**Background**
Public research institutes buy handling equipment for their cleanrooms through a joint tender. They need a small six-axis robot arm that carries parts and a camera between inspection stations. People do this today, and they shed particles and place parts unevenly. With our other cleanroom customers we expect to sell 400 arms a year.

**Goals**
- Carry 5 kg, tool included, with 706 mm reach from the base axis to the wrist centre.
- Turn every axis at 300°/s or more, and the base at least 150° each way.
- Return to a point within 0.05 mm.
- Run in an ISO class 5 room and stand daily wiping.
- Hold its pose when power fails, and know its position when power returns.
- Sell for €24,000 or less without controller.

**Constraints**
- Mass 45 kg or less, so that two people can lift it.
- Base within 260 × 220 mm, cable plugs not counted. The pedestal has M10 threads on a 160 mm square, and 6 mm dowels at (66, −91) and (−66, 91) mm from its centre.
- The upper arm passes between instruments, so it may be 220 mm wide at most.
- Without its tool, the last 35 mm of the wrist must enter a 65 mm round port.
- Tool flange to ISO 9409-1-31.5-4-M5. We supply a first tool with a miniature camera.
- The buyer's cabinet supplies 200 V three-phase for 1,300 W of motors, and 24 V.
- Two air lines (6 mm tube at the base) and eight signal wires must reach the forearm, which also carries a small air valve. The room offers an 8 mm extraction tube.
- We are a machine builder with our own machine shop; a foundry nearby works for us. Tooling for the whole arm may cost €80,000. Two fitters assemble it with hand tools and a bench press.

## Design

**Holding 5 kg at full stretch**

1. **Links.** The shoulder axis J2 lies 88 mm ahead of the base axis J1 and 330 mm up. The upper arm is 310 mm long. The wrist centre is 305 mm ahead of the elbow axis J3 and 40 mm above it. Reach is 88 + 310 + √(305² + 40²) = 706 mm.

2. **Load case.** The worst pose is the arm stretched out level. The load alone puts 5 × 9.81 × 0.695 = 34 N m on J2. The links add about 52 N m, an estimate until they are weighed, so J2 must hold about 86 N m.

3. **Gearing.** Planetary gears are cheaper, but 3 arcminutes of backlash at J2 moves the flange 0.6 mm. All axes therefore use strain wave reducers. A toothed belt drives each one on its fast side, where the ratio divides the belt's give.

4. **Motors.** Continuous torque, needed against available:
   - J1: no gravity load; (1.27 − 0.17 seal drag) × 80 × 0.8 = 70 N m.
   - J2: 86; 1.27 × 100 × 0.7 = 89 N m. The reducer permits a mean of 113. A 200 W motor would give 45.
   - J3: about 32; 0.64 × 87.3 × 0.7 = 39 N m. A 100 W motor would give 20.
   - J4: 5 × 9.81 × 0.08 = 3.9 from the load alone, with the wrist bent; (0.32 − 0.1) × 80 × 0.8 = 14 N m.
   - J5: 3.9 from the load alone; 14 N m, set by its reducer.
   - J6: 4.9 with the load 100 mm off axis; 9 N m, set by its reducer.

   The motors are 400, 400, 200 and three of 100 W: 1,300 W in all.

**An upper arm that passes between instruments**

5. **Motors across the arm.** A J2 motor in line with its reducer would end 189 mm from the arm's middle and make the arm 286 mm wide. Instead the J2 and J3 motors lie crosswise inside the upper arm, 4 mm apart, with their belts under the far cover. The arm is 194 mm wide.

6. **Forked joints.** At J2 and J3 the reducer sits in the far prong. A hollow steel stub in a 50 × 65 × 7 bearing supports the near prong. About 25 kg hangs on J2, or 245 N, against the bearing's 6.1 kN. The stub slides in the bearing, so the reducer alone locates the link sideways. At J2's 178 N m peak, each of eight M8 output screws sees 178 / (8 × 0.021) = 1.06 kN of shear.

**Dirt and cables stay inside**

7. **Hollow J1 and J4.** A motor in line under the J1 reducer would block its centre and force the cables outside, where they rub. The motor stands 55 mm behind the axis, inside the base, and the harness climbs through the reducer. Mounted behind the connector plate, a 60 mm motor would make the base 276 mm long.

8. **Harness.** It runs up through J1, out through the J2 stub, under the near cover, in through the J3 stub and on through J4. Acetal sleeves of 25 and 16 mm bore keep it off the spinning shafts; the lines fill 38% and 44% of them. A loop in the base and a coil in the elbow take up the twist. Two air lines and the user's cable run along to ports on the forearm.

9. **Closed links.** The cast covers sit on closed-cell gaskets, 1.5 mm thick and squeezed to 1 mm. Bare lands at the screws set that gap and earth the covers. The extraction tube draws air from the hollow links, so leaks run inward.

**A wrist that enters a 65 mm port**

10. **J6 driven from the forearm.** A J6 motor on the wrist, ahead of the J5 pivot, would put the flange at least 69 + 28 + 7 = 104 mm from J5, and lengthen the load's lever. Both wrist motors sit in the forearm instead. J6 is driven by belt and a mitre gear pair through the J5 pivot, and the flange stands at 80 mm. Steel shims under the two gear cartridges set the mesh.

11. **Special reducers.** No stock unit is slim enough, so those of J5 and J6 are made to order. This is the one place where we pay for special gears.

12. **Thin brakes.** A 100 W motor with its own brake is 109 mm long, and the forearm is 114 mm wide over its covers with a pulley still to fit. We use the 69 mm motor and a 14 mm brake on its shaft.

**Stopping**

13. **J1 stop.** A steel dog on the turret meets a lug on the base at 170.8° each way. The reducer's peak pushes it with 178 / 0.0915 = 1.95 kN. On a 22 mm lever, the 14 × 15 mm root sees 87 MPa, a quarter of S355's yield. A full-speed overrun should bend only the dog, which is then replaced; this is to be tested. Urethane pads meet J2 and J3; whether pads and castings bear a full-speed overrun has still to be worked out. J4 to J6 have no hard stops and rely on the controller's limits.

**Making 400 a year**

- *Links and cast covers: sand-cast A356.* Nine die-casting dies would break the tooling limit. Milled from solid, the upper arm alone needs a 431 × 144 × 152 mm block of 25.5 kg. Sand asks for 1.5° draft, main walls of 5 to 8 mm in the links, and 2 mm of stock on machined faces.
- *Collar, wrist housing, mounts and tool plates: milled 6061.* They are small and need accurate faces. Pulleys and input caps are turned from the same alloy.
- *Shafts, stubs, cartridges and turret plate: turned C45.* Seal tracks on stubs and input shafts are hardened and ground.
- *Sheet plates, pulley discs and shims: laser cut.* They need no dies.
- *Sleeves:* turned acetal. *Gaskets:* die cut.
- *Bought:* motors, reducers, belts, bearings, seals, brakes, mitre gears, connectors and camera. J2 and J3 share the designs of stub, input shaft, spacer and motor plate.

**Assembly and service**

1. Press the wear sleeve on the base and fit the motor pillars. Build the J1 reducer into the turret, lower it on the base and screw it from below. Add the J1 motor with its belt.
2. Set the upper arm over the turret. Fit the J2 reducer from the far side, then its output screws, bearing, seal and stub from the near side.
3. Build elbow, forearm and wrist on the bench, choosing the shims with both mitre gears in mesh. Join them at J3 in the same way as J2.
4. Fit the J2 and J3 motors and tension the belts in their slots.
5. Thread and tie the harness, then close the covers and plates. Add the camera tool: a plate with its cap, an end plate and a ring of 38 mm bore.

The harness is a wearing part and is renewed whole. A fresh encoder cell plugs in before the old one comes out.

**Check against the brief**

- *5 kg at 706 mm:* to be tested; not shown until the links are weighed, even with the load's centre at the flange. J2 has only 3 N m in hand, so a centre more than about 60 mm further out can't be held continuously at full stretch. If the links weigh more, a 22-tooth J2 motor pulley and a 66-tooth belt give 97 N m at 330°/s.
- *300°/s:* met; the slowest axis, J2, is rated at 350.
- *Base 150° each way:* met, 170°.
- *0.05 mm:* to be tested.
- *ISO class 5 and wiping:* to be tested. The bottom plate has no gasket and relies on the extraction. Inside most upper-arm cover screws, only 1.5 mm of gasket is backed by metal. Before release the arm's 10 mm screw bosses must grow to 12.6 mm; where the reducer and motor seats would cut into them, screws and outline must move out by up to 2.3 mm. The bottom plate needs a seal.
- *Pose and position:* met. Every axis has a brake; J2's holds 1.27 × 100 = 127 N m against 86. The cell keeps the encoders' turn counts for 1,200 / 0.2 = 6,000 hours without power.
- *45 kg:* met by estimate, 36.6 kg with the tool; to be weighed.
- *Base 260 × 220 mm:* met, 232 × 200.
- *Upper arm 220 mm:* met, 194.
- *65 mm port:* met, 55 mm across.
- *Pedestal, flange, supply, air, wires, valve and extraction:* met: holes on a 160 mm square and both dowels, four M5 on 31.5 mm, 1,300 W, two 6 mm unions, eight pins, a valve on the forearm, an 8 mm union. The camera's own lead and its 12 V supply are left to the user and stay open: the cabinet gives only 24 V, so the tool needs a converter, and the buyer must be asked about the lead.
- *€24,000 and €80,000 tooling:* not costed. Sand casting, laser-cut plates, shared joint parts and stock reducers at J1 to J4 serve them; the special wrist reducers work against them.
- *Two fitters, hand tools and bench press:* not shown. The J2 and J3 support bearings are pressed in on the arm, out of the press's reach, so a hand-screwed fitting tool must be designed.
- *Folding:* with J3 more than 58° down, the controller must hold J4 within 5° of zero, and with J3 more than 185° up within 5° of 0 or 180°, or the forearm can touch the upper arm.

design.py (build123d, millimetres) builds the pieces and their assembly, and ends with product, the parts list, where each made piece names the folder of its shop programs. Its other words: bodies: what moves as one, the first standing still; joins: how the copies of a body hold; joints: a tree, each at 0 in the pose drawn; couples: gears, screws, belts and cables; cables: drawn only; order: each copy with the way it comes from, and how far; show: about six seconds of the product at work; stands: false if it is held, hung or bolted down; mounted: what a wall, door or bench holds; yearly: how many are made in a year; spec: the ratings, loads, sizes and flows of such a product; drives: what moves each axis; tools: tool points with their payload; tolerances: datums, sizes and fits that matter, by piece. Part 1 of 5:

FILE: design.py
"""Six-axis cleanroom arm: 706 mm reach, 5 kg payload, with its user's camera tool."""

import math
from collections import namedtuple
from functools import cache

from build123d import *


# ---------------------------------------------------------------- axes
SHOULDER_X, SHOULDER_Z, UPPER_L, ELBOW_RISE, FORE_L, FLANGE_L = 88, 330, 310, 40, 305, 80
POSE = {"J1": 18, "J2": -4, "J3": 37, "J4": 0, "J5": -122, "J6": -62}  # from the upright arm with a level forearm
TRAVEL = {"J1": (-170, 170), "J2": (-65, 150), "J3": (-190, 70), "J4": (-190, 190), "J5": (-135, 135), "J6": (-360, 360)}

X, Y, Z = Vector(1, 0, 0), Vector(0, 1, 0), Vector(0, 0, 1)
BASE = Location()
TURRET = Rot(0, 0, POSE["J1"])
UPPER = TURRET * Pos(SHOULDER_X, 0, SHOULDER_Z) * Rot(0, POSE["J2"], 0)  # origin on J2, z toward J3
ELBOW = UPPER * Pos(0, 0, UPPER_L) * Rot(0, POSE["J3"], 0)  # origin on J3, x along the forearm
FORE = ELBOW * Pos(FORE_L, 0, ELBOW_RISE) * Rot(POSE["J4"], 0, 0)  # origin in the wrist's centre
WRIST = FORE * Rot(0, POSE["J5"], 0)  # x toward the flange
FLANGE = WRIST * Pos(FLANGE_L, 0, 0) * Rot(POSE["J6"], 0, 0) * Plane((0, 0, 0), -Z, X).location  # z out of its face, x along the tool

# ---------------------------------------------------------------- shop sizes
PITCH = {2: 0.4, 2.5: 0.45, 3: 0.5, 4: 0.7, 5: 0.8, 6: 1, 8: 1.25}  # ISO metric coarse
CLEAR = {2.5: 2.9, 3: 3.4, 4: 4.5, 5: 5.5, 6: 6.6, 8: 9}
DRAFT = math.tan(math.radians(1.5))
STOCK = 2  # left on a casting for machining
LEAD = 0.5  # lead-in chamfer
PLAY = 0.04  # comes off a made pilot
FLOAT = 0.2  # comes off a support that finds its own centre in its bearing before it is screwed down
TIGHT, SHAFT_TIGHT = 0.02, 0.008  # of a bearing's ring in aluminium, and on a shaft: the middle of k6
SLIP, BOND = 0.02, 0.03  # of a ring that slides on its shaft, and of one that is set in retaining compound
DRAW = 0.3  # a shaft's step stops short of the face that an end screw clamps
GASKET, GASKET_GAP = 1.5, 1  # closed-cell rubber, free and squeezed; a cast cover's lands set the gap, and a sheet's shoulder screws
# Each screw clamps a land of its cast cover on the link, bare metal on bare metal, with 1.1 kN (M3) or 2 kN (M4); that earths the cover
COVER_LAND, COVER_SCREW, COVER_STOCK = {3: 5.5, 4: 7}, {3: 10, 4: 16}, STOCK + GASKET_GAP  # by thread: the land's diameter, the screw's length
SHEET_SCREW = (4, 6)  # the shoulder screws' thread and its length; shoulder and head are one size up
SHEET, SHIM, WASHER = 3, 0.5, 0.8
OVERRUN = {"J2": (-1, 1), "J3": (-1, 0.7)}  # past each end of the travel, to where a stop's pad is met
PAD, PAD_LONG = (16, 16, 8), (60, 16, 8)  # urethane stop pads

# ---------------------------------------------------------------- bought drive units
# Strain wave units. Lengths run from the output face into the unit; bolts and taps are (circle, count, thread).
# J1 to J4 have stock sizes. No stock unit is as slim as the wrist, so J5 and J6 are made to order with short cups and their teeth cut in the housing.
# J5 has a crossed roller bearing of 30 x 41 x 5 at its output, and its input runs in the output flange and in a sealed 12 x 18 x 4 bearing in its back.
# J6 has its races in output flange and housing, 6 across between their holes. These bearings and the lip seals at the outputs and at J5's input aren't drawn
Reducer = namedtuple("Reducer", "ratio out_d proud ring body_d flange_d seat back rear_d length cup_d teeth bolts taps")
REDUCER = {
    "J1": Reducer(80, 76, 3, 16, 90, 115, 12, 21, 90, 48.5, 61, (32, 42), (102, 12, 4), (57, 12, 4)),
    "J2": Reducer(80, 63, 4, 15, 86, 107, 26, 36, 67, 39, 61, (28, 38), (96, 8, 5), (42, 8, 8)),
    "J3": Reducer(80, 52, 4, 12.5, 72, 93, 23.5, 33.5, 56, 36.5, 49, (27, 35.5), (82, 8, 5), (32, 8, 6)),
    "J4": Reducer(80, 54, 3, 15, 64, 84, 13, 20, 64, 48.5, 42, (33, 41), (74, 12, 3), (40, 12, 3)),
    "J5": Reducer(80, 34, 2.5, 8, 46, 58, 20.5, 25.5, 46, 26.5, 34, (14, 20), (52, 8, 3), (23, 6, 4)),
    "J6": Reducer(50, 38, 0.5, 10, 55, 52, 15, 26, 40, 28, 34, (20, 26), (47, 6, 3), (29, 8, 2.5)),
}
# A hollow input shaft has six M3 in its end, and a lip seal at each end of the grease room. Inlet and outlet for the grease stand in the unit's back.
Hollow = namedtuple("Hollow", "bore shaft end_d end_at circle seal_d nipple_r nipple_angle")
HOLLOW = {"J1": Hollow(29, 35, 42, 54.5, 35.5, 42, 36, 67), "J4": Hollow(19, 24, 32, 54.5, 25.5, 32, 26, 45)}
HOLLOW_SEAL_W, NIPPLE = 4, (4, 4)  # a nipple's diameter and length
OUTPUT_RING, OUTPUT_CORD, OUTPUT_GROOVE = {"J2": 20, "J3": 20, "J6": 12}, 1.5, 1.15  # O-rings round the bores of the cups' outputs, squeezed by 23%

# Servo motors of stock lengths, ordered with keyed and tapped shafts. Lengths run back from the flange; the pulley's shoulder and the tip stand ahead of it.
# With its own brake the 100 W motor is 109 long, too long for elbow and forearm; so it has none, and a thin brake sits on its shaft, between mount and pulley.
Motor = namedtuple("Motor", "square pilot circle screw flange stator rear length encoder_d shaft shoulder tip")
MOTOR = {
    400: Motor(60, 50, 70, 5, 6, 66, 104, 126, 48, 14, 9, 20),
    200: Motor(60, 50, 70, 5, 6, 50, 88, 110, 48, 14, 9, 20),
    100: Motor(40, 30, 46, 4, 5, 39, 55, 69, 32, 8, 16.5, 27),
}
MOTOR_PILOT_L, MOUNT_T = 2.5, 5  # the plate of a 100 W motor's mount lies between motor and brake
BRAKE_D, BRAKE_T, BRAKE_MAGNET, BRAKE_HUB, BRAKE_SCREWS = 39, 14, 10, 13, (34.5, 3, 2.5)
KEY = {14: (5, 10, 3, 2.3), 8: (2, 6, 1.2, 1)}  # DIN 6885 by shaft: width, length, depth in the shaft and in the hub
END_SCREW = {14: 4, 8: 3}
CLINCH_D = 4.2  # shank of an M3 self-clinching standoff

# Round-tooth belts by pitch, and their pulleys.
Tooth = namedtuple("Tooth", "width land back root_w tip_w height groove_r groove_depth face rim")
TOOTH = {5: Tooth(9, 0.57, 1.2, 2.8, 1.5, 1.9, 1.6, 2.2, 10, 1.5), 3: Tooth(6, 0.38, 0.8, 1.8, 0.9, 1.1, 1.05, 1.3, 7, 1)}
Stage = namedtuple("Stage", "pitch motor_teeth input_teeth belt_teeth")
STAGE = {"J1": Stage(5, 30, 30, 52), "J2": Stage(5, 24, 30, 67), "J3": Stage(5, 22, 24, 82), "J4": Stage(3, 36, 36, 90), "J5": Stage(3, 42, 42, 117), "J6": Stage(3, 42, 42, 146)}
PULLEY_HUB = {14: 0, 8: 3}  # length of the hub by bore
DISC_T = {14: 3, 8: 2.5}  # by bore
PULLEY_HUB_D, PULLEY_RIM, RING_PILOT = 12, 2, 3
SLIDE = 1.5  # each way, to tension a belt


def span(joint):
    """The distance between a belt's shafts."""
    s = STAGE[joint]
    free = s.pitch * (s.belt_teeth - (s.motor_teeth + s.input_teeth) / 2)
    step = s.pitch * (s.input_teeth - s.motor_teeth) / (2 * math.pi)
    return (free + math.sqrt(free**2 - 8 * step**2)) / 4


Bearing = namedtuple("Bearing", "bore outside width")
SUPPORT, WRIST_SUPPORT, B6902, B698 = Bearing(50, 65, 7), Bearing(40, 52, 7), Bearing(15, 28, 7), Bearing(8, 19, 6)
STUB_SEAL, SKIRT_SEAL, INPUT_SEAL = Bearing(50, 65, 8), Bearing(140, 155, 8), Bearing(20, 30, 4)
WEAR_WALL = 0.3  # of the hard sleeve that the skirt seal runs on

# ---------------------------------------------------------------- base
FOOT, FOOT_T, FOOT_R, FOOT_HOLES, FOOT_PAD = 194, 13, 17, 160, (50, 3)
FOOT_PINS = [(66, -91), (-66, 91)]
EARTH_AT = (90, -52)
BARREL = [(0, 91.5, 59), (160, 88, 55.5), (168, 87, 55), (174, 84.5, 53.5), (178, 80.5, 50)]  # height, radius, half width of the box
FOOT_COVE = [(-0.5, 4.2), (1.2, 1.2), (5, -0.3)]  # height over the foot, flare
BASE_WALL, NECK_R, DECK_Z, DECK_T, SPIGOT_H = 8, 79, 198, 10, 9
BOX_X, BOX_WINDOW, BOX_MID = -112, (78, 134), 88
PLATE_PAD, PLATE_PAD_H = (-109, -92, -36, 36, 3), 1.2  # on the box, for the rating plate
BOX_SCREWS = [(y, z) for y in (-46, 46) for z in (14, 63, 113, 162)]
LUG_R, LUG_W = 99, 12
STOP_LUG = [(172, 85, 0), (186, LUG_R + 1, 0), (191, LUG_R + 0.8, 0.2), (DECK_Z - 0.5, LUG_R + 0.6, 3.2)]  # height, reach, and how far the flanks lean in to leave a bent dog room
BOTTOM_RECESS, BOTTOM_LAP = 3.5, 4
BOTTOM_SCREWS = [(x, s * y) for x, y in ((55, 55), (-2, 78), (-97, 44)) for s in (-1, 1)]
# Two aluminium pillars and an aluminium plate lead the J1 motor's heat into the deck: 0.8 K/W, or 35 K at its rated torque
J1_POSTS, PILLAR_L, PILLAR_R = [(x, s * y) for x, y in ((-50, 39), (-24, 59)) for s in (-1, 1)], 39, 6
POST_L, BASE_EARTH = 40, (24, 59)
J1_OUT = DECK_Z + REDUCER["J1"].back
J1_PLATE_T, PLATE_T = 6, 5
J1_MOTOR_Z, BASE_TIES = DECK_Z - DECK_T - PILLAR_L - J1_PLATE_T, [(-21, -36), (-21, 36)]
PANEL_X = BOX_X - GASKET_GAP
PANEL = {"power": (-19, 68, 30), "signal": (19, 68, 25), "exhaust": (-20, 36, 16), "user": (20, 36, 16), "air 1": (-14, 143, 12), "air 2": (14, 143, 12)}  # y, z, thread
BOARD, BOARD_HOLES, BOARD_Z, BOARD_T, BOARD_LIFT = (68, 34), (60, 26), 114, 1.6, 5
BOARD_PLUGS = {"cell": (0, -10), "fresh cell": (-16, -10), "encoders": (19.5, -10)}  # the cells' plugs are JST PH with two pins, the encoders' is JST XH with three
CELL, CELL_AT, CELL_SCREWS = (14.5, 25), 37, (-7, 7)  # a half AA cell
EARTH_STUDS, EARTH_STUD_L = [(31, 90), (-31, 90)], (10, 20)  # the first takes the incoming earth; the lid's stud is the short one
EARTH_BAR, EARTH_WAYS, EARTH_PITCH = (72, 8, 8), 8, 6.5  # it lies across both studs, with a terminal each for six motors, turret and base
J1_GREASE = [(-31, 143), (31, 143)]  # inlet and outlet for the J1 reducer

# ---------------------------------------------------------------- turret
BAND_R, BAND_Z, DOME_R, DOME_H, TURRET_WALL = 88, (199, 221), 82, 57, 6
TURRET_PLATE_D, TURRET_PLATE_T, TURRET_BOLTS = 146, 10, (132, 8, 6)
TURRET_SEAT, TURRET_TIE, TURRET_EARTHS, LID_STUD = J1_OUT + TURRET_PLATE_T, (44, -21), [(-49, -10), (-22, -44)], (6, 8)
HUB_HALF, HUB_R = 39, 58  # widths
J2_WEB = [(0, 0, 50), (-3, -56, -6), (0, -70, 3), (0, 0, HUB_R), (-67, -18, 3), (-53.5, -18, -6)]  # about J2: the output's web runs into the hub's wall, and ends in two fillets
SLOPE, LID_AT = 33.5, (-39, 278)
LID, LID_WINDOW, LID_SCREWS = (86, 70), (48, 42), [(u, v) for u in (-6, 37) for v in (-28, 28)] + [(-36, 0)]
LID_PLANE = Plane((LID_AT[0], 0, LID_AT[1]), X.rotate(Axis.Y, -SLOPE), Z.rotate(Axis.Y, -SLOPE))
# The J1 stop is a steel dog: its bar is screwed into a pocket of the turret's rear lug, and its finger meets the base's lug on a pad, flat on flat.
# The finger springs back from 8 kN, four times the motor's push. The stretched arm with 5 kg at full speed brings 137 J; that bends it by 10 mm, with 17 kN at most,
# and the dog is renewed. The far screw then takes 12 kN of the 20 that its thread holds, the pocket's cheek 95 MPa and the base's lug 150 MPa
DOG_LUG_W, DOG_T, DOG_Z, DOG_BAR, DOG_SLOT, DOG_SCREWS, DOG_SUNK = 68, 15, 209, (52, 12), 22, (-18, 18), 6
DOG_FINGER, DOG_PAD, DOG_ANGLE = [(14, 0), (9, -16), (9, -28)], (14, 10, 2), 170.8  # the finger's width and height; the angle at which a pad is met

# ---------------------------------------------------------------- upper arm
# Outlines are tangents round circles (u, v, radius), anticlockwise; a negative radius is a hollow.
ARM_OUTLINE = [(0, 0, 64), (162, 105, -120), (102, 245, -60), (0, UPPER_L, 56)]
ARM_SCREWS = [(0, -59), (54, 24), (36, 131), (36, 232), (51, UPPER_L), (0, UPPER_L + 51), (-51, UPPER_L), (-52, 232), (-55, 123), (-54, 24)]
FORK_HALF, SEAT_Y, ELBOW_GAP, FLOOR_Y, RIM_Y, ARM_WALL = 41, 50, 62, 68, 76, 6  # widths
ARM_COVER = [(-COVER_STOCK, 0.15), (5, -0.4), (10, -1.8), (14, -5), (17.4, -11.5), (20, -20)]  # height, inset
WEB_X, WEB_WALL = 24.5, 5.5  # the front of the web between the prongs stands back for the valve under the folded forearm
COVER_WALL, ARM_NOTCH, ARM_NOTCH_FLOOR = 3.5, 12, 7
MOTOR_X, MOTOR_SCREWS = -13, (35.5, 12)
SADDLE, SADDLES = (14, 7, 3), [(-25, 57), (-25, 212)]  # the harness is tied to these under the near cover
J2_MOTOR_Z = math.sqrt(span("J2") ** 2 - MOTOR_X**2)
J3_MOTOR_Z = UPPER_L - math.sqrt(span("J3") ** 2 - MOTOR_X**2)
STOP_AT, STOP_Y, STOP_SUNK = (-69, 38), (50, 64), 4  # the lug for the optional stop that shortens J2's travel; its screw keeps the thread clean
J2_LANDINGS = [(-80, -21.9, 22), (-0.1, -87, 90)]  # where the two buffers meet the turret's neck, seen from J2, and its slope there
J3_STOP_R, J3_STOP_Y, J3_DOG, J3_DOG_Y = 65.5, 44, (3.5, 55), 58.5  # the dog's flanks stand at these angles over the forearm's line
J3_CARRIER_CORE = [(-6, UPPER_L - 61, 4), (6, UPPER_L - 61, 4), (0, UPPER_L - 40, 4)]  # cores out the block that carries the J3 pads, from the reducer's seat
STUB_PILOT, STUB_FLANGE, STUB_BORE, STUB_BOLTS = 66, (86, 6), 40, (76, 6, 4)  # bearing and seal pass through the pilot's bore
PILOT_Y, WAVE_Y, INPUT_Y, PULLEY_Y, CAP_T = 31, (50, 62), 68, 77, 7  # along the J2 and J3 input shafts

# ---------------------------------------------------------------- elbow
ELBOW_BACK, ELBOW_LOW, ELBOW_WALL, ELBOW_FRONT = -50, -69, 5, (38.5, 44.5)
ELBOW_TOP = [(-62, 86, 12), (-28, 96, 12), (60, 100, 25)]  # x, height of the roof's ridge, its fall to the sides
COLLAR_X, COLLAR_R, ZERO_PAD_Z = (56, 68), 50, 93
ELBOW_BOSSES, ELBOW_BOSS_Z = (-15, 42), 99
ELBOW_PLUGS = {s: Vector(-29, s * (HUB_HALF + 0.5), 82) for s in (-1, 1)}  # inlet and outlet for the J4 reducer's grease
CAP_ROWS = [(-COVER_STOCK, 39, -69, 91), (10, 38.4, -67.5, 77), (22, 37.5, -63, 64), (34, 35.5, -54, 53), (43, 32, -41, 43), (47, 26, -31, 33)]  # depth, half width, low, roof
CAP_SCREWS, CAP_FLOOR = [(-27, 70), (27, 70), (-27.5, -22), (27.5, -22)], 7
CAP_BOSS_R, CAP_BOSS_L = 6, 18  # in the elbow, for the cap's screws
J4_OUT = COLLAR_X[1] + REDUCER["J4"].back
J4_MOTOR_Z, J4_SEAT, J4_BRACKET = ELBOW_RISE - span("J4"), 37.5, 32.5  # the bracket's height over its feet
ELBOW_PAD_HOLES, ELBOW_SUNK_HOLE = [(-6, 71), (24, 66)], (-38, 58)
ELBOW_TIE = (-41, -29, 15)  # ahead of the harness's coil in the elbow
J4_FEET, J4_PADS, J4_PAD_CUT = [(-23, -50.5), (23, -50.5)], [(19.5, -50.5), (13, -53.5)], 16  # both feet stand outside the belt
J3_HUB_Y, J3_HUB_NECK = 22, 26  # the J3 hubs' inner faces, and half the width over which they run into the front wall
# A fixed guard keeps the harness's coil off the J4 ring pulley and belt. Its square foot stands inside the belt's loop, in a channel of the front wall
GUARD_X, GUARD_FOOT, GUARD_FOOT_Z, GUARD_SCREWS = 18, 26, -6, [(-9, -15), (9, -15)]

# ---------------------------------------------------------------- forearm and wrist
ROOT_X, ROOT_T, ROOT_HALF, NOSE_R, KNEE_X = -214, 15, 46.5, 36, -140
FORE_RIM, FORE_HALF, FORE_GAP, FORE_SEAT, FORE_WALL, CROTCH_X = 47, 57, 29.5, 35, 5, -82  # widths
ROOT_SCREWS, ROOT_SUNK, ROOT_SPIGOT = [(y, z) for y in (-43, 43) for z in (-41, 41)], 4.5, (60, 3)
FORE_SCREWS = [(x, s * z) for x, z in ((-208, 34), (-155, 42.5), (-18, 33.5)) for s in (-1, 1)] + [(32.5, 0)]
FORE_COVER = [(-COVER_STOCK, 0.15), (3, -0.2), (6.4, -0.9), (8.2, -2.2), (9, -4)]
FORE_COVER_WALL, FORE_NOTCH, FORE_NOTCH_FLOOR = 3, 8.5, 4
FORE_MOTOR_Y, FORE_WINDOW, FORE_MOTOR_SCREW, MOUNT_EAR_T = 22.5, 24.5, 30, 4  # each motor's mount reaches in through a window from its seat
FORE_BOSS, FORE_BOSS_Z, FORE_BOSS_HALF, PORT_Z = (-198, -168), 66, 24, 55
AIR_PORTS, USER_PORT = [(-183, -1), (-189, 1)], -178  # x, side
VALVE_Z, VALVE_SCREWS = -50, [(-122, -16), (-94, -16)]
VALVE_PAD, VALVE_PAD_HALF, VALVE_BOSS_R = (VALVE_SCREWS[0][0] - 9, VALVE_SCREWS[1][0] + 6), 26, 4.5  # the pad is cored out from within, but for its screws' bosses
FORE_TIES, FINGER_NOTCH = [(-197, -FORE_GAP, s * 30) for s in (-1, 1)], (30, -37)
WRIST_HALF, WRIST_R, WRIST_SHOULDER, WRIST_NECK, WRIST_WEB = 28, 30, (36, 34), (47, 52), 9.5
J5_OUT = FORE_SEAT - REDUCER["J5"].seat
FLANGE_D, FLANGE_T, FLANGE_CIRCLE, FLANGE_RECESS = 40, 7, 31.5, (20, 5)  # ISO 9409-1-31.5-4-M5
J6_MARK = 230  # where the zero mark's notch lies on the rim of the J6 reducer
WRIST_PLUG_AT, WRIST_FLOAT = 9, 1
MITRE_M, MITRE_Z, MITRE_FACE, MITRE_BACK, MITRE_PIN = 0.8, 20, 3.5, 17, 13.5
BEVEL_AT, CARTRIDGE_END, CARTRIDGE_D, J6_CARTRIDGE = (17, 33), 41, 25, (38, (31.5, 4, 3))

# ---------------------------------------------------------------- the user's tool
TOOL_W, TOOL_T, TOOL_BACK, TOOL_L = 48, 9, 24, 70
END_T, END_H, END_CHAMFER, END_SCREWS = 9, 51, 14, (-17, 0, 17)
TOOL_CAP = (44, 15, 12)  # square, height, corner
CAMERA, CAMERA_AT, CAMERA_SCREWS, CAMERA_FOOT = (26, 26, 30), (68, -8), (44, 50.5), 4  # its housing
RING_Z, RING_BOLTS = -32, (-9, 9)
RING_R, RING_BORE, RING_T, RING_NOSE, RING_SCREWS = 33, 38, 20, (92, 34), (-10, 0, 10)
TIE_MOUNT, TIE_MOUNT_AT = (9, 9, 17), (55, 19)
HOLDER, HOLDER_AT, HOLDER_SLANT = (106, 11, 1.5), (-94, 32.5), 4.3  # taped on the near forearm cover

# ================================================================ outlines and machined features
Cut = namedtuple("Cut", "kind way spots d depth fit")  # way points at the tool; spots lie on the face where it enters


def seat(way, spots, d, depth, fit=False):
    """A round pocket with a flat floor; a fit is bored to H7 and has a lead-in."""
    return Cut("seat", way, [Vector(s) for s in spots], d, depth, fit)


def drilled(way, spots, d, depth, fit=False):
    """A drilled hole; a fit is reamed."""
    return Cut("hole", way, [Vector(s) for s in spots], d, depth, fit)


def tapped(way, spots, thread, depth):
    return Cut("tap", way, [Vector(s) for s in spots], thread, depth, False)


def sunk(way, spots, thread):
    """The countersink of an ISO 10642 screw."""
    return Cut("sink", way, [Vector(s) for s in spots], 2.24 * thread + 0.2, (2.24 * thread + 0.2 - CLEAR[thread]) / 2, False)


def notch(way, runs, width, depth):
    """Slots with round ends, each from one point to another."""
    return Cut("slot", way, [(Vector(a), Vector(b)) for a, b in runs], width, depth, False)


def faced(way, origin, outline=None, depth=3 * STOCK):
    """A flat face through origin, with all that stands above it inside the outline taken away."""
    return Cut("face", way, [Vector(origin)], outline or oblong(-500, 500, -500, 500, 5), depth, False)


def spigot(way, origin, d, outer, depth):
    """A round pin that stands on a flat ring through origin."""
    return Cut("spigot", way, [Vector(origin)], (d, outer), depth, True)


def landed(way, spots, outline, d, depth):
    """A rim that is faced all round but for a round land at each spot."""
    return Cut("lands", way, [Vector(s) for s in spots], (outline, d), depth, False)


def back_faced(way, origin, d, depth):
    """A ring behind a bore, faced through it."""
    return Cut("back", way, [Vector(origin)], d, depth, False)


def facing(origin, way, x=None):
    """A place whose z points along way."""
    way = Vector(way)
    return Plane(origin, x if x is not None else Y if abs(way.X) > 0.99 else X - way * way.X, way).location


def circle_of(centre, way, pattern, turn=0.0):
    """The points of a bolt circle, the first half a step off the x axis."""
    d, count = pattern[:2]
    return [(facing(centre, way) * Rot(0, 0, turn + (k + 0.5) * 360 / count) * Pos(d / 2, 0, 0)).position for k in range(count)]


def cutter(cut, spot):
    """What one tool takes away at one spot."""
    if cut.kind == "face":
        return prism(cut.d, Plane(facing(spot, cut.way)), cut.depth)
    if cut.kind == "spigot":
        r, outer = cut.d[0] / 2, cut.d[1] / 2
        return facing(spot, cut.way) * spun([(r, 0), (outer, 0), (outer, cut.depth), (r - LEAD, cut.depth), (r, cut.depth - LEAD)])
    r = cut.d / 2
    if cut.kind == "slot":
        a, b = spot
        run = (b - a).length
        ends = [Solid.make_cylinder(r, cut.depth, Plane((x, 0, -cut.depth))) for x in (0, run)]
        return facing(a, cut.way, b - a) * Solid.make_box(run, cut.d, cut.depth, Plane((0, -r, -cut.depth))).fuse(*ends)
    side = [(r, 0), (r, -cut.depth)]
    if cut.kind == "tap":
        core = (cut.d - PITCH[cut.d]) / 2
        side += [(core, -cut.depth), (core, -cut.depth - 2 * PITCH[cut.d])]
    elif cut.kind == "sink":
        side = [(r, 0), (r - cut.depth, -cut.depth)]
    elif cut.kind == "seat" and cut.fit:
        side = [(r + LEAD, 0), (r, -LEAD), (r, -cut.depth)]
    return facing(spot, cut.way) * spun([(0, 0), *side, (0, side[-1][1])])


def machine(cuts):
    """Takes a table of machined features from the part being built."""
    for cut in cuts.values():
        if cut.kind == "lands":
            outline, d = cut.d
            add(prism(outline, Plane.XY, -cut.depth, 2 * STOCK) - [post(spot, cut.way, d / 2, cut.depth) for spot in cut.spots], mode=Mode.SUBTRACT)
        else:
            add([cutter(cut, spot) for spot in cut.spots], mode=Mode.SUBTRACT)


def hull(circles, grow=0.0):
    """The outline of tangents round a list of circles, grown outward."""
    rounds = [(Vector(u, v), r + grow) for u, v, r in circles]
    normals = []
    for (a, ra), (b, rb) in zip(rounds, rounds[1:] + rounds[:1]):
        normals.append((b - a).normalized().rotate(Axis.Z, -math.degrees(math.acos((ra - rb) / (b - a).length))))
    edges = []
    for k, (centre, r) in enumerate(rounds):
        before, after = normals[k - 1], normals[k]
        following, next_r = rounds[(k + 1) % len(rounds)]
        edges.append(Edge.make_tangent_arc(centre + before * r, Z.cross(before), centre + after * r))
        edges.append(Edge.make_line(centre + after * r, following + after * next_r))
    return Wire(edges)


def corners(points):
    """The circles that round an anticlockwise polygon of (u, v, radius)."""
    circles = []
    for a, (u, v, r), b in zip(points[-1:] + points[:-1], points, points[1:] + points[:1]):
        here = Vector(u, v)
        back, on = (Vector(*a[:2]) - here).normalized(), (Vector(*b[:2]) - here).normalized()
        centre = here + (back + on).normalized() * (r / math.sin(math.radians(back.get_angle(on)) / 2))
        circles.append((centre.X, centre.Y, math.copysign(r, on.cross(back).Z)))
    return circles


def oblong(u0, u1, v0, v1, r):
    return corners([(u0, v0, r), (u1, v0, r), (u1, v1, r), (u0, v1, r)])


def side(y):
    """The side view at y: u is x, v is z."""
    return Plane.XZ.offset(-y)


def prism(circles, plane, length, grow=0.0):
    return Solid.extrude(Face(plane * hull(circles, grow)), plane.z_dir * length)


def slab(circles, half, grow=0.0):
    """A side view, from -half to half, drafted both ways from its middle."""
    return Solid.make_loft([side(y) * hull(circles, grow + (half - abs(y)) * DRAFT) for y in (-half, 0, half)], ruled=True)


def post(start, way, r, length, taper=0.0):
    """A round boss."""
    plane = Plane(facing(start, way))
    return Solid.make_cone(r, r - taper * length, length, plane) if taper else Solid.make_cylinder(r, length, plane)


def block(x0, x1, y0, y1, z0, z1):
    return Solid.make_box(abs(x1 - x0), abs(y1 - y0), abs(z1 - z0), Plane((min(x0, x1), min(y0, y1), min(z0, z1))))


def spun(profile):
    """A half section of (radius, z), revolved about z."""
    return Solid.revolve(Face(Wire.make_polygon([(r, 0, z) for r, z in profile])), 360, Axis.Z)


def cove(low, high, hollow):
    """A round boss whose side is hollowed, from one (radius, z) up to another."""
    a, b = Vector(low[0], 0, low[1]), Vector(high[0], 0, high[1])
    arc = Edge.make_three_point_arc(a, (a + b) / 2 - Y.cross(b - a).normalized() * hollow, b)
    return Solid.revolve(Face(Wire([arc, *Wire.make_polygon([b, Z * b.Z, Z * a.Z, a], close=False).edges()])), 360, Axis.Z)


def outward(circles, spot):
    """The way from a point to the nearest edge of an outline."""
    near = hull(circles).closest_points(Vertex(*spot, 0))[0]
    return (near - Vector(*spot)).normalized()


def spot_in(frame, point):
    return (frame * Pos(*point)).position


def way_in(frame, way):
    return (spot_in(frame, way) - frame.position).normalized()


def at_stop(joint, end):
    """The turn of a link at which it meets a stop's pad: end is 0 or 1."""
    return Rot(0, TRAVEL[joint][end] + OVERRUN[joint][end], 0)


# ================================================================ base
def base_plan(r, half, back=-135):
    """The barrel, blended into the connector box."""
    blend = (-math.sqrt((r + 32) ** 2 - (half + 30) ** 2), half + 30)
    return [(0, 0, r), (*blend, -30), (back, half - 6, 6), (back, 6 - half, 6), (blend[0], -blend[1], -30)]


def base_levels(rows, inset=0.0):
    return [Plane.XY.offset(z) * hull(base_plan(r - inset, half - inset)) for z, r, half in rows]


def bottom_outline():
    """The recess for the bottom plate."""
    _, r, half = BARREL[0]
    return base_plan(r - BASE_WALL + BOTTOM_LAP, half - BASE_WALL + BOTTOM_LAP - 1, BOX_X + 10)


def stop_lug_plan(reach, lean):
    """The J1 stop from above; its flanks lie as the dog's pads do when they meet it."""
    off = math.radians(180 - DOG_ANGLE)
    half = lambda x: x * math.tan(off) - (DOG_FINGER[-1][0] / 2 + DOG_PAD[2]) / math.cos(off) - lean
    return corners([(NECK_R - 3, -half(NECK_R - 3), 1), (reach, -half(reach), 2), (reach, half(reach), 2), (NECK_R - 3, half(NECK_R - 3), 1)])


@cache
def base_outside():
    foot = oblong(-FOOT / 2, FOOT / 2, -FOOT / 2, FOOT / 2, FOOT_R)
    reach, half = FOOT / 2 + FOOT_PAD[1], FOOT_PAD[0] / 2
    with BuildPart() as base:
        add(Solid.make_loft(base_levels([(-STOCK, *BARREL[0][1:]), BARREL[1]]), ruled=True))
        add(Solid.make_loft(base_levels(BARREL[1:])))
        split(bisect_by=Plane((BOX_X - 2.7 * STOCK, 0, 0), z_dir=(1, 0, -0.02)))
        for plan in (foot, oblong(-half, half, -reach, reach, 3), oblong(0, reach, -half, half, 3)):
            add(Solid.make_loft([Plane.XY.offset(z) * hull(plan, -z * DRAFT) for z in (-STOCK, FOOT_T)], ruled=True))
        flare = Solid.make_loft([Plane.XY.offset(FOOT_T + h) * hull(base_plan(*BARREL[0][1:]), g - FOOT_T * DRAFT) for h, g in FOOT_COVE])
        add(flare & Solid.make_loft([Plane.XY.offset(z) * hull(foot, g) for z, g in ((FOOT_T - 1, -0.6), (FOOT_T + 6, -2))], ruled=True))
        add(Solid.make_loft([Plane.XY.offset(BARREL[-1][0] + h) * hull(oblong(*PLATE_PAD), -h / 2) for h in (-1, PLATE_PAD_H)], ruled=True))
        add(post((0, 0, BARREL[2][0]), Z, NECK_R + 0.7, DECK_Z + STOCK - BARREL[2][0], DRAFT))
        add(cove((NECK_R + 4.5, BARREL[3][0]), (NECK_R, BARREL[3][0] + 12), 0.9))
        add(post((0, 0, DECK_Z), Z, SKIRT_SEAL.bore / 2 + STOCK, SPIGOT_H + STOCK, DRAFT))  # carries the wear sleeve
        rib = [(150, BARREL[1][1] - 0.5, 17), (DECK_Z - 1, 82, 8.5)]
        add(Solid.make_loft([Plane.XY.offset(z) * hull(oblong(60, x, -half, half, 8)) for z, x, half in rib], ruled=True))
        add(Solid.make_loft([Plane.XY.offset(z) * hull(stop_lug_plan(reach, lean)) for z, reach, lean in STOP_LUG], ruled=True))
    return base.part


@cache
def base_room():
    (_, r0, half0), (z1, r1, half1) = BARREL[:2]
    with BuildPart() as room:
        add(Solid.make_loft(base_levels([(-10, r0, half0), (z1, r1, half1), (z1 + 10, r1 - 5, half1 - 2)], BASE_WALL), ruled=True))
        split(bisect_by=Plane.YZ.offset(BOX_X + BASE_WALL))
        add(post((0, 0, z1), Z, NECK_R - BASE_WALL, DECK_Z - DECK_T - STOCK - z1))
        add(prism(oblong(-BOX_WINDOW[0] / 2, BOX_WINDOW[0] / 2, BOX_MID - BOX_WINDOW[1] / 2, BOX_MID + BOX_WINDOW[1] / 2, 8), Plane.YZ.offset(BOX_X - 12), 24))
        for x, y in BOTTOM_SCREWS:
            add(post((x, y, -10), Z, 8.5, 27), mode=Mode.SUBTRACT)
        for y, z in BOX_SCREWS:
            add(post((BOX_X, y, z), X, 6.5, 15), mode=Mode.SUBTRACT)
    return room.part


FOOT_SPOTS = [(x * FOOT_HOLES / 2, y * FOOT_HOLES / 2) for x in (-1, 1) for y in (-1, 1)]
BASE_CUTS = {
    "underside": faced(-Z, (0, 0, 0)),
    "plate recess": faced(-Z, (0, 0, BOTTOM_RECESS), bottom_outline(), BOTTOM_RECESS),
    "panel face": faced(-X, (BOX_X, 0, 0), depth=4 * STOCK),
    "top": faced(Z, (0, 0, DECK_Z + SPIGOT_H)),
    "sleeve seat": spigot(Z, (0, 0, DECK_Z), SKIRT_SEAL.bore - 2 * WEAR_WALL + 2 * TIGHT, 2 * NECK_R + 8, SPIGOT_H),
    "flange recess": seat(Z, [(0, 0, DECK_Z + SPIGOT_H)], REDUCER["J1"].flange_d + 2, SPIGOT_H),
    "reducer bore": seat(Z, [(0, 0, DECK_Z)], REDUCER["J1"].body_d, DECK_T + 1, True),
    "under the deck": back_faced(Z, (0, 0, DECK_Z - DECK_T), 2 * (NECK_R - BASE_WALL - 1), 2 * STOCK),
    "reducer bolts": drilled(Z, circle_of((0, 0, DECK_Z), Z, REDUCER["J1"].bolts), CLEAR[4], DECK_T + 1),
    "pillar screws": drilled(Z, [(x, y, DECK_Z + SPIGOT_H) for x, y in J1_POSTS], CLEAR[4], SPIGOT_H + DECK_T + 1),
    "earth strap": tapped(Z, [(*BASE_EARTH, DECK_Z + SPIGOT_H)], 4, SPIGOT_H + DECK_T + 2),
    "spot faces": seat(Z, [(x, y, FOOT_T) for x, y in FOOT_SPOTS], 20, 1.5),
    "foot holes": drilled(-Z, [(x, y, 0) for x, y in FOOT_SPOTS], 12, FOOT_T + 1),
    "foot pins": drilled(-Z, [(x, y, 0) for x, y in FOOT_PINS], 6, FOOT_T + 1, True),
    "earth screw": tapped(-Z, [(*EARTH_AT, 0)], 4, FOOT_T + 2),
    "bottom screws": tapped(-Z, [(x, y, BOTTOM_RECESS) for x, y in BOTTOM_SCREWS], 3, 9),
    "panel screws": tapped(-X, [(BOX_X, y, z) for y, z in BOX_SCREWS], 4, 9),
}


def make_base():
    with BuildPart() as base:
        add(base_outside())
        add(base_room(), mode=Mode.SUBTRACT)
        machine(BASE_CUTS)
    return base.part


# ================================================================ turret
J2_AT, DOG_AT = Vector(SHOULDER_X, 0, SHOULDER_Z), Vector(DOG_T - LUG_R, 0, DOG_Z)


def neck_outline():
    """The turret's neck from the side: the lid's slope behind, the J2 hub ahead."""
    top, low = LID_PLANE.from_local_coords((39, 0, STOCK - 14)), LID_PLANE.from_local_coords((-58, 0, STOCK - 9))
    return [(72, 213, 11), (121, 243, -35), (SHOULDER_X, SHOULDER_Z, HUB_R), (3, 330, -24), (top.X, top.Z, 14), (low.X, low.Z, 9), (-80, 213, 11)]


def dome(inset=0.0):
    r, h, z = DOME_R - inset, DOME_H - inset, BAND_Z[1]
    arc = Edge.make_ellipse(r, h, Plane((0, 0, z), X, -Y), 0, 90)
    return Solid.revolve(Face(Wire([arc, Edge.make_line((0, 0, z + h), (0, 0, z)), Edge.make_line((0, 0, z), (r, 0, z))])), 360, Axis.Z)


@cache
def turret_outside():
    low, high = BAND_Z
    with BuildPart() as turret:
        add(slab(neck_outline(), HUB_HALF))
        add(block(-120, 0, -50, 50, 0, 400) - post((0, 0, 0), Z, DOME_R - 1.5, 400), mode=Mode.SUBTRACT)
        add(dome())
        seams = [e for e in turret.edges(Select.NEW) if e.center().Z > high + 20]
        fillet(seams, 8)
        add(spun([(0, low - STOCK), (BAND_R, low - STOCK), (BAND_R, high - 1), (DOME_R - 2, high + 3), (0, high + 3)]))
        add(slab(corners([(70, low - STOCK + 0.3, 1), (LUG_R, low - STOCK + 0.3, 1), (LUG_R, 216, 3), (84, 230, 2), (70, 230, 2)]), LUG_W / 2))
        add(slab(corners([(-LUG_R, low - STOCK + 0.3, 1), (-70, low - STOCK + 0.3, 1), (-70, 224, 2), (-LUG_R, 220, 2)]), DOG_LUG_W / 2))  # carries the J1 stop dog
    return turret.part


@cache
def turret_room():
    with BuildPart() as room:
        add(prism(neck_outline(), side(HUB_HALF - TURRET_WALL), 2 * (HUB_HALF - TURRET_WALL), -TURRET_WALL))
        add(LID_PLANE * block(-70, 48, -50, 50, -TURRET_WALL - 1, 10), mode=Mode.SUBTRACT)
        add(block(-120, 0, -50, 50, 0, 400) - post((0, 0, 0), Z, DOME_R - 1.5 - TURRET_WALL, 400), mode=Mode.SUBTRACT)
        add(dome(TURRET_WALL))
        split(bisect_by=Plane.XY.offset(TURRET_SEAT + 15))
        add(post((0, 0, BAND_Z[0] - 10), Z, 58, 60))
        add(Pos(J2_AT) * prism(J2_WEB, side(SEAT_Y - REDUCER["J2"].seat - 10 - STOCK), -40), mode=Mode.SUBTRACT)
        add(post(J2_AT - Y * 21, -Y, 38, 40), mode=Mode.SUBTRACT)
        add(prism(oblong(-LID_WINDOW[0] / 2, LID_WINDOW[0] / 2, -LID_WINDOW[1] / 2, LID_WINDOW[1] / 2, 8), LID_PLANE.offset(-12), 20))
    return room.part


def hub_cuts(joint, centre, web):
    """A hub between the upper arm's prongs: the reducer's output on the far side, which its web closes, and bearing and seal on the near side.."""
    g = REDUCER[joint]
    face, room = SEAT_Y - g.seat, STUB_SEAL.width + SUPPORT.width
    return {
        "reducer recess": seat(Y, [centre + Y * HUB_HALF], g.body_d + 2, HUB_HALF - face - g.proud + 1),
        "output pilot": seat(Y, [centre + Y * (face + g.proud - 1)], g.out_d, g.proud - 1, True),
        "O-ring recess": seat(Y, [centre + Y * face], OUTPUT_RING[joint] + 2 * OUTPUT_CORD, OUTPUT_GROOVE),
        "output bolts": drilled(Y, circle_of(centre + Y * face, Y, g.taps), CLEAR[g.taps[2]], web + 1),
        "bearing bore": seat(-Y, [centre - Y * HUB_HALF], SUPPORT.outside - TIGHT, room, True),
        "bolt face": seat(-Y, [centre - Y * (HUB_HALF - room)], SUPPORT.outside - 5, HUB_HALF - room + face - web),
    }


TURRET_CUTS = {
    "underside": faced(-Z, (0, 0, BAND_Z[0])),
    "lid face": faced(LID_PLANE.z_dir, LID_PLANE.origin, oblong(-75, 48, -50, 50, 5)),
    "seal bore": seat(-Z, [(0, 0, BAND_Z[0])], SKIRT_SEAL.outside, SKIRT_SEAL.width, True),
    "skirt": seat(-Z, [(0, 0, BAND_Z[0])], SKIRT_SEAL.outside - 5, J1_OUT - BAND_Z[0]),
    "plate pilot": seat(-Z, [(0, 0, J1_OUT)], TURRET_PLATE_D, TURRET_PLATE_T),
    "plate bolts": tapped(-Z, circle_of((0, 0, TURRET_SEAT), -Z, TURRET_BOLTS), 6, 11.5),
    "zero pin hole": drilled(-Z, [(LUG_R - 7, 0, BAND_Z[0])], 5, 28),
    "dog screws": tapped(-Z, [(DOG_T / 2 - LUG_R, y, BAND_Z[0]) for y in DOG_SCREWS], 6, DOG_Z - BAND_Z[0] + 2),
    "dog pocket": faced(-X, DOG_AT, oblong(-DOG_BAR[0] / 2, DOG_BAR[0] / 2, -2 * DOG_BAR[1], 0, 3.2), DOG_T + STOCK),
    "finger slot": faced(-X, DOG_AT, oblong(-DOG_SLOT / 2, DOG_SLOT / 2, -5, 20, 3.2), DOG_T + STOCK),
    **hub_cuts("J2", J2_AT, 10),
    "lid screws": tapped(LID_PLANE.z_dir, [LID_PLANE.from_local_coords((u, v, 0)) for u, v in LID_SCREWS], 4, 9),
}


def make_turret():
    with BuildPart() as turret:
        add(turret_outside())
        add(turret_room(), mode=Mode.SUBTRACT)
        machine(TURRET_CUTS)
    return turret.part


DOG_HALF = [(w / 2, v, r) for (w, v), r in zip(DOG_FINGER, (3.5, 20, 1))][::-1] + [(DOG_BAR[0] / 2 - PLAY, 0, 3.5), (DOG_BAR[0] / 2 - PLAY, DOG_BAR[1], 1.5)]
DOG_OUTLINE = corners(DOG_HALF + [(-u, v, r) for u, v, r in DOG_HALF[::-1]])
DOG_CUTS = {
    "screw heads": seat(Y, [(u, DOG_BAR[1], DOG_T / 2) for u in DOG_SCREWS], 11, DOG_SUNK),
    "screw holes": drilled(Y, [(u, DOG_BAR[1] - DOG_SUNK, DOG_T / 2) for u in DOG_SCREWS], CLEAR[6], DOG_BAR[1] - DOG_SUNK + 1),
}


def make_j1_stop_dog():
    return make_milled(DOG_OUTLINE, DOG_T, DOG_CUTS)


# ================================================================ upper arm
J3_AT = Vector(0, 0, UPPER_L)
HUBS = {"J2": Vector(0, 0, 0), "J3": J3_AT}
# The seats of the stop pads; z points out of each.
J2_PADS = [at_stop("J2", end).inverse() * Pos(x, 0, z) * Rot(0, (2 * end - 1) * slope, 0) * Pos(0, 0, PAD[2]) * facing((0, 0, 0), -Z, Y) for end, (x, z, slope) in enumerate(J2_LANDINGS)]
J3_PADS = [Pos(J3_AT) * at_stop("J3", end) * Rot(0, -J3_DOG[1 - end], 0) * Pos(J3_STOP_R, J3_STOP_Y + PAD[1] / 2, 0) * Rot(180 * (1 - end), 0, 0) * Pos(0, 0, -PAD[2]) for end in (0, 1)]


@cache
def arm_outside():
    lug = [(*STOP_AT, 9), (-70, 26, 9), (-52, 22, 6), (-52, 66, 6)]
    with BuildPart() as arm:
        add(slab(ARM_OUTLINE, RIM_Y + STOCK, -STOCK * DRAFT))
        add(Solid.make_loft([side(-y) * hull(lug, g) for y, g in zip(STOP_Y, (0, -0.4))], ruled=True))
    return arm.part


def web_recess():
    """From the knee that carries the front J2 buffer, up to the elbow's fork."""
    knee = spot_in(J2_PADS[1], Y * 10)
    return corners([(90, 215, 5), (WEB_X, 215, 5), (WEB_X, knee.Z + 12, 10), (knee.X, knee.Z, 5), (90, knee.Z, 5)])

@cache
def arm_forks():
    """The room between the prongs, for the turret and for the elbow and the folded forearm.."""
    (back_high, back_low), (low, high) = ([spot_in(seat, Y * v) for v in ends] for seat, ends in zip(J2_PADS, ((-9, 12), (-20.5, 10))))
    front = [(90, 215, 5), (WEB_X, 215, 5), (WEB_X, high.Z + 12, 10), (high.X, high.Z, 2), (low.X, 61.5, 8)]  # clears the turret's zero mark
    back = [(back_low.X, 61.5, 4), (back_high.X, back_high.Z, 2), (-50.5, back_high.Z + 8, 5), (-50.5, 100, 20), (-65, 136, 5), (-90, 136, 5)]  # clears the turret's lid
    shoulder = corners([(-90, -80, 5), (90, -80, 5), *front, *back])
    elbow = corners([(-90, 201, 5), (23, 201, 8), (47, 117, 5), (90, 117, 5), (90, 390, 5), (-90, 390, 5)])
    flanks = [spot_in(seat, X * u) for seat, ends in zip(J3_PADS, ((-16, 9), (9, -16))) for u in ends]
    with BuildPart() as forks:
        add(prism(elbow, side(ELBOW_GAP), 2 * ELBOW_GAP))
        for way in (Y, -Y):
            add(post(J3_AT + way * FORK_HALF, way, ARM_OUTLINE[-1][2] - 1.5, 30), mode=Mode.SUBTRACT)
        add(prism(corners([(p.X, p.Z, 1) for p in flanks]), side(ELBOW_GAP + 1), ELBOW_GAP + 1 - J3_STOP_Y), mode=Mode.SUBTRACT)  # carries the J3 pads
        add(prism(shoulder, side(FORK_HALF), 2 * FORK_HALF))
    return forks.part


@cache
def arm_room():
    """A tray under each cover and the motors' pocket between them.."""
    pocket = corners([(-45, 75, 4), (-37, 67, 4), (20, 67, 6), (31, 92, 10), (31, 154, 10), (19.5, 195.5, 5), (-54, 195.5, 6), (-54, 126, 10), (-45, 103, 10)])
    half = MOTOR[400].square / 2 + 1.5
    with BuildPart() as room:
        add(prism(ARM_OUTLINE, side(FLOOR_Y + STOCK + 16), 16, -ARM_WALL))
        add(prism(ARM_OUTLINE, side(-FLOOR_Y - 1), 16, -ARM_WALL))
        add(prism(pocket, side(FLOOR_Y - 8), 2 * FLOOR_Y - 6))
        add(prism(web_recess(), side(FORK_HALF + WEB_WALL), 2 * (FORK_HALF + WEB_WALL), WEB_WALL), mode=Mode.SUBTRACT)
        add(prism(oblong(MOTOR_X - half, MOTOR_X + half, 67.2, 195.3, 3), side(FLOOR_Y + 4), 17))  # the motors' window reaches past the heads of their screws
        add(prism(J3_CARRIER_CORE, side(RIM_Y), RIM_Y - SEAT_Y - STOCK))
        for x, z in ARM_SCREWS:
            for way in (Y, -Y):
                add(post(Vector(x, 0, z) + way * ELBOW_GAP, way, 5, 30), mode=Mode.SUBTRACT)
    return room.part


def arm_cuts():
    cuts = {"far rim": faced(Y, Y * RIM_Y), "near rim": faced(-Y, -Y * RIM_Y)}
    for joint, centre in HUBS.items():
        g = REDUCER[joint]
        cuts[joint + " flange seat"] = seat(Y, [centre + Y * RIM_Y], g.flange_d + 1, RIM_Y - SEAT_Y)
        cuts[joint + " reducer bore"] = seat(Y, [centre + Y * SEAT_Y], g.body_d, SEAT_Y - FORK_HALF + 1, True)
        cuts[joint + " reducer bolts"] = tapped(Y, circle_of(centre + Y * SEAT_Y, Y, g.bolts), 5, SEAT_Y - FORK_HALF + 2)
        cuts[joint + " stub seat"] = seat(-Y, [centre - Y * RIM_Y], g.flange_d + 1, RIM_Y - SEAT_Y)
        cuts[joint + " stub bore"] = seat(-Y, [centre - Y * SEAT_Y], STUB_PILOT, SEAT_Y - FORK_HALF + 1, True)
        cuts[joint + " stub screws"] = tapped(-Y, circle_of(centre - Y * SEAT_Y, -Y, STUB_BOLTS), 4, SEAT_Y - FORK_HALF + 2)
    across, along = MOTOR_SCREWS
    for joint, z in (("J2", J2_MOTOR_Z), ("J3", J3_MOTOR_Z)):
        cuts[joint + " motor seat"] = faced(Y, (MOTOR_X, FLOOR_Y, z), oblong(-across - 5.5, across + 5.5, -along - 9.5, along + 9.5, 5.5), RIM_Y - FLOOR_Y)
    cuts["motor plate screws"] = tapped(Y, [(MOTOR_X + a, FLOOR_Y, z + b) for z in (J2_MOTOR_Z, J3_MOTOR_Z) for a in (-across, across) for b in (-along, along)], 4, 12)
    cuts["far cover screws"] = tapped(Y, [(x, RIM_Y, z) for x, z in ARM_SCREWS], 4, 10)
    cuts["near cover screws"] = tapped(-Y, [(x, -RIM_Y, z) for x, z in ARM_SCREWS], 4, 10)
    cuts["saddle screws"] = tapped(-Y, [(x, -FLOOR_Y - 1, z) for x, z in SADDLES], 3, 8.5)
    cuts["stop screw head"] = seat(-Y, [(STOP_AT[0], -STOP_Y[1], STOP_AT[1])], 11.5, STOP_SUNK)
    cuts["stop screw"] = tapped(-Y, [(STOP_AT[0], STOP_SUNK - STOP_Y[1], STOP_AT[1])], 6, STOP_Y[1] - STOP_Y[0] - STOP_SUNK + 2)
    return cuts


ARM_CUTS = arm_cuts()


def make_upper_arm():
    with BuildPart() as arm:
        add(arm_outside())
        add(arm_forks(), mode=Mode.SUBTRACT)
        add(arm_room(), mode=Mode.SUBTRACT)
        machine(ARM_CUTS)
    return arm.part


# ================================================================ side covers
Cover = namedtuple("Cover", "outline rows wall screws thread notch floor")


def cover_outside(c):
    """Its rim lies on z = 0."""
    return Solid.make_loft([Plane.XY.offset(h) * hull(c.outline, g) for h, g in c.rows])


def cover_room(c):
    height = c.rows[-1][0]
    inner = [(h - c.wall * (h + COVER_STOCK) / (height + COVER_STOCK), g - c.wall - 0.5) for h, g in c.rows]
    with BuildPart() as room:
        add(Solid.make_loft([Plane.XY.offset(h) * hull(c.outline, g) for h, g in inner]))
        for x, y in c.screws:
            add(post((x, y, height), -Z, c.notch / 2 + 3 + 2 * DRAFT * height, height + 2 * COVER_STOCK, 2 * DRAFT), mode=Mode.SUBTRACT)
    return room.part


def rim_cuts(outline, screws, thread, floor):
    return {
        "lands": faced(-Z, -Z * GASKET_GAP),
        "rim": landed(-Z, screws, outline, COVER_LAND[thread], GASKET_GAP),
        "screw holes": drilled(-Z, [(u, v, -GASKET_GAP) for u, v in screws], CLEAR[thread], GASKET_GAP + floor + 1),
    }


def cover_cuts(c):
    top, runs = c.rows[-1][0], [Vector(*s) for s in c.screws]
    return {
        **rim_cuts(c.outline, c.screws, c.thread, c.floor),
        "screw recesses": notch(Z, [(p + Z * top, p + Z * top + outward(c.outline, s) * 7) for p, s in zip(runs, c.screws)], c.notch, top - c.floor),
    }


def make_cover(c):
    with BuildPart() as cover:
        add(cover_outside(c))
        add(cover_room(c), mode=Mode.SUBTRACT)
        machine(cover_cuts(c))
    return cover.part


def make_cover_gasket(c):
    """It passes inside the lands, and fits round them; where a land stands clear of the rim, it passes on both sides."""
    band, land = c.wall + 1.5, COVER_LAND[c.thread]
    with BuildPart() as gasket:
        with BuildSketch():
            add(Face(hull(c.outline), [hull(c.outline, -band)]))
            with Locations(*c.screws):
                Circle(land / 2 + 2.8)
            add(Face(hull(c.outline)), mode=Mode.INTERSECT)
            for spot in c.screws:
                if hull(c.outline).distance_to(Vertex(*spot, 0)) > band + land / 2:
                    with Locations(spot):
                        Circle(land / 2, mode=Mode.SUBTRACT)
                else:
                    SlotCenterPoint(Vector(*spot) + outward(c.outline, spot) * 4, spot, land, mode=Mode.SUBTRACT)
        extrude(amount=GASKET)
    return gasket.part


NEAR_COVER = Cover(ARM_OUTLINE, ARM_COVER, COVER_WALL, ARM_SCREWS, 4, ARM_NOTCH, ARM_NOTCH_FLOOR)
FAR_COVER = NEAR_COVER._replace(outline=[(-u, v, r) for u, v, r in ARM_OUTLINE[::-1]], screws=[(-u, v) for u, v in ARM_SCREWS])  # its mirror image


def fore_outline(back, corner=6):
    """The forearm from the side."""
    knee = ROOT_HALF - 300
    return [(0, 0, NOSE_R), (KNEE_X, knee, 300), (back + corner, ROOT_HALF - corner, corner), (back + corner, corner - ROOT_HALF, corner), (KNEE_X, -knee, 300)]


FORE_SIDE_COVER = Cover(fore_outline(ROOT_X + GASKET_GAP, 9), FORE_COVER, FORE_COVER_WALL, FORE_SCREWS, 3, FORE_NOTCH, FORE_NOTCH_FLOOR)


def make_near_arm_cover():
    return make_cover(NEAR_COVER)


def make_far_arm_cover():
    return make_cover(FAR_COVER)


def make_forearm_cover():
    return make_cover(FORE_SIDE_COVER)


# ================================================================ elbow
J4_AT = Vector(0, 0, ELBOW_RISE)
GREASE_WAY = 21  # from each plug to its tube


def elbow_section(half=HUB_HALF, low=ELBOW_LOW, roof=93, fall=ELBOW_TOP[0][2]):
    """Across the elbow or its cap: a round roof, flat sides, bevelled below."""
    k = half / HUB_HALF
    right = [(25 * k, low + 0.7, 6), (half, low + 23 * k, 6), (half, roof - fall * k, 12 * k)]
    return corners([(0, low, 100), *right, (0, roof, 50 * k), *[(-u, v, r) for u, v, r in right[::-1]]])


def elbow_loft(inset=0.0):
    return Solid.make_loft([Plane.YZ.offset(x) * hull(elbow_section(roof=roof, fall=fall), -inset) for x, roof, fall in ELBOW_TOP], ruled=True)


def about_guard_foot(beside, beyond, corner):
    """An outline on the front wall, wider and higher than the cable guard's foot."""
    u, v = GUARD_FOOT / 2 + beside, GUARD_FOOT / 2 + beyond
    return oblong(-u, u, -v, v, corner)


def elbow_dog():
    """On the far side."""
    low, high = J3_DOG
    inner, outer = J3_STOP_R - PAD[0] / 2, J3_STOP_R + PAD[0] / 2
    polar = lambda r, angle, corner: (r * math.cos(math.radians(angle)), r * math.sin(math.radians(angle)), corner)
    outline = corners([polar(inner, low, 1.5), polar(COLLAR_X[1] - 0.5, low, 1.5), (COLLAR_X[1] - 0.7, 46, 8), polar(outer, high, 2), polar(inner, high, 2), polar(inner + 5.5, (low + high) / 2, 50)])
    return Solid.make_loft([side(y) * hull(outline, (J3_STOP_Y - y) * DRAFT) for y in (26, J3_DOG_Y)], ruled=True)


@cache
def elbow_outside():
    front, back = ELBOW_FRONT[1] + STOCK, ELBOW_BACK - STOCK
    with BuildPart() as elbow:
        add(elbow_loft())
        add(slab(corners([(back, -80, 2), (front, -80, 2), (front, -10, 2), (COLLAR_X[0], -2, 2), (COLLAR_X[0], 110, 2), (back, 110, 2)]), HUB_HALF + 1), mode=Mode.INTERSECT)
        x0, x1 = COLLAR_X
        add(facing(J4_AT, X) * spun([(0, x0 - 9), (HUB_HALF - 2, x0 - 9), (COLLAR_R, x0 + 1), (COLLAR_R, x1 + STOCK), (0, x1 + STOCK)]))
        for x in ELBOW_BOSSES:
            add(Pos(x, 0, 0) * cove((19 if x < 0 else 13.5, 86), (8, ELBOW_BOSS_Z + STOCK), 1.2))
        add([post(at, -Y * s, 5.5, 14, -0.04) for s, at in ELBOW_PLUGS.items()])
        add(slab(oblong(x0 - 12, x1 + STOCK, ELBOW_RISE + COLLAR_R - 5, ZERO_PAD_Z, 2), 8))  # pad for the zero mark
        pad = oblong(x0 + 1.5, x1 - 0.5, 5, 45, 4)
        add(Solid.make_loft([side(-y) * hull(pad, g) for y, g in ((30, 0.4), (COLLAR_R + 0.5, -0.2))], ruled=True))
        for s in (-1, 1):
            pad = [(x, z, 7) for x, z in ELBOW_PAD_HOLES]
            add(Solid.make_loft([side(s * y) * hull(pad, g) for y, g in ((15, 1.5), (HUB_HALF + 1, 0))], ruled=True))
            add(post((9, s * HUB_HALF, 70), Y * s, 3.5, 2.5, 0.2))
        add(post((x0 + 6.5, -COLLAR_R, 25), -Y, 3.5, 2.5, 0.2))
        add(elbow_dog())
    return elbow.part


@cache
def elbow_room():
    with BuildPart() as room:
        add(elbow_loft(ELBOW_WALL))
        split(bisect_by=Plane.YZ.offset(ELBOW_FRONT[0]), keep=Keep.BOTTOM)
        add([post(Y * (SEAT_Y - REDUCER["J3"].seat - 6 - STOCK), Y, 26, 40), post(Y * J3_HUB_Y, Y, 41, 40)], mode=Mode.SUBTRACT)
        add(post(-Y * J3_HUB_Y, -Y, 37, 40), mode=Mode.SUBTRACT)
        add([block(0, ELBOW_FRONT[1], s * J3_HUB_Y, s * HUB_HALF, -J3_HUB_NECK, J3_HUB_NECK) for s in (-1, 1)], mode=Mode.SUBTRACT)
        for x, z in ELBOW_PAD_HOLES:  # bosses keep these holes blind
            add(post((x, -30, z), -Y, 6, 10), mode=Mode.SUBTRACT)
        add([post(ELBOW_TIE, -Y, 6.5, 10), post((ELBOW_SUNK_HOLE[0], -28, ELBOW_SUNK_HOLE[1]), -Y, 6.5, 10)], mode=Mode.SUBTRACT)
        add([post((ELBOW_BOSSES[0], 0, 86), Z, 8, 12), *[post(at, -Y * s, 5.5, GREASE_WAY) for s, at in ELBOW_PLUGS.items()]], mode=Mode.SUBTRACT)
        for s in (-1, 1):  # pads for the J4 motor's bracket
            add(prism([(s * y, z, J4_PAD_CUT / 2 - 1) for y, z in J4_PADS], Plane.YZ.offset(J4_SEAT - STOCK), 2 * STOCK), mode=Mode.SUBTRACT)
        add(Pos(0, 0, GUARD_FOOT_Z) * prism(about_guard_foot(4, 0, 2), Plane.YZ.offset(J4_SEAT - STOCK), 2 * STOCK), mode=Mode.SUBTRACT)  # pad for the cable guard
        for y, z in CAP_SCREWS:  # each boss runs into the side wall at its full width, and the upper ones into the roof
            s, r = math.copysign(1, y), CAP_BOSS_R
            boss = [(y, z, r), (s * HUB_HALF, z, r)] + [(y, z + 2 * r, r)] * (z > 0)
            add(prism(boss[:: int(s)], Plane.YZ.offset(ELBOW_BACK - 20), 20 + CAP_BOSS_L), mode=Mode.SUBTRACT)
    return room.part
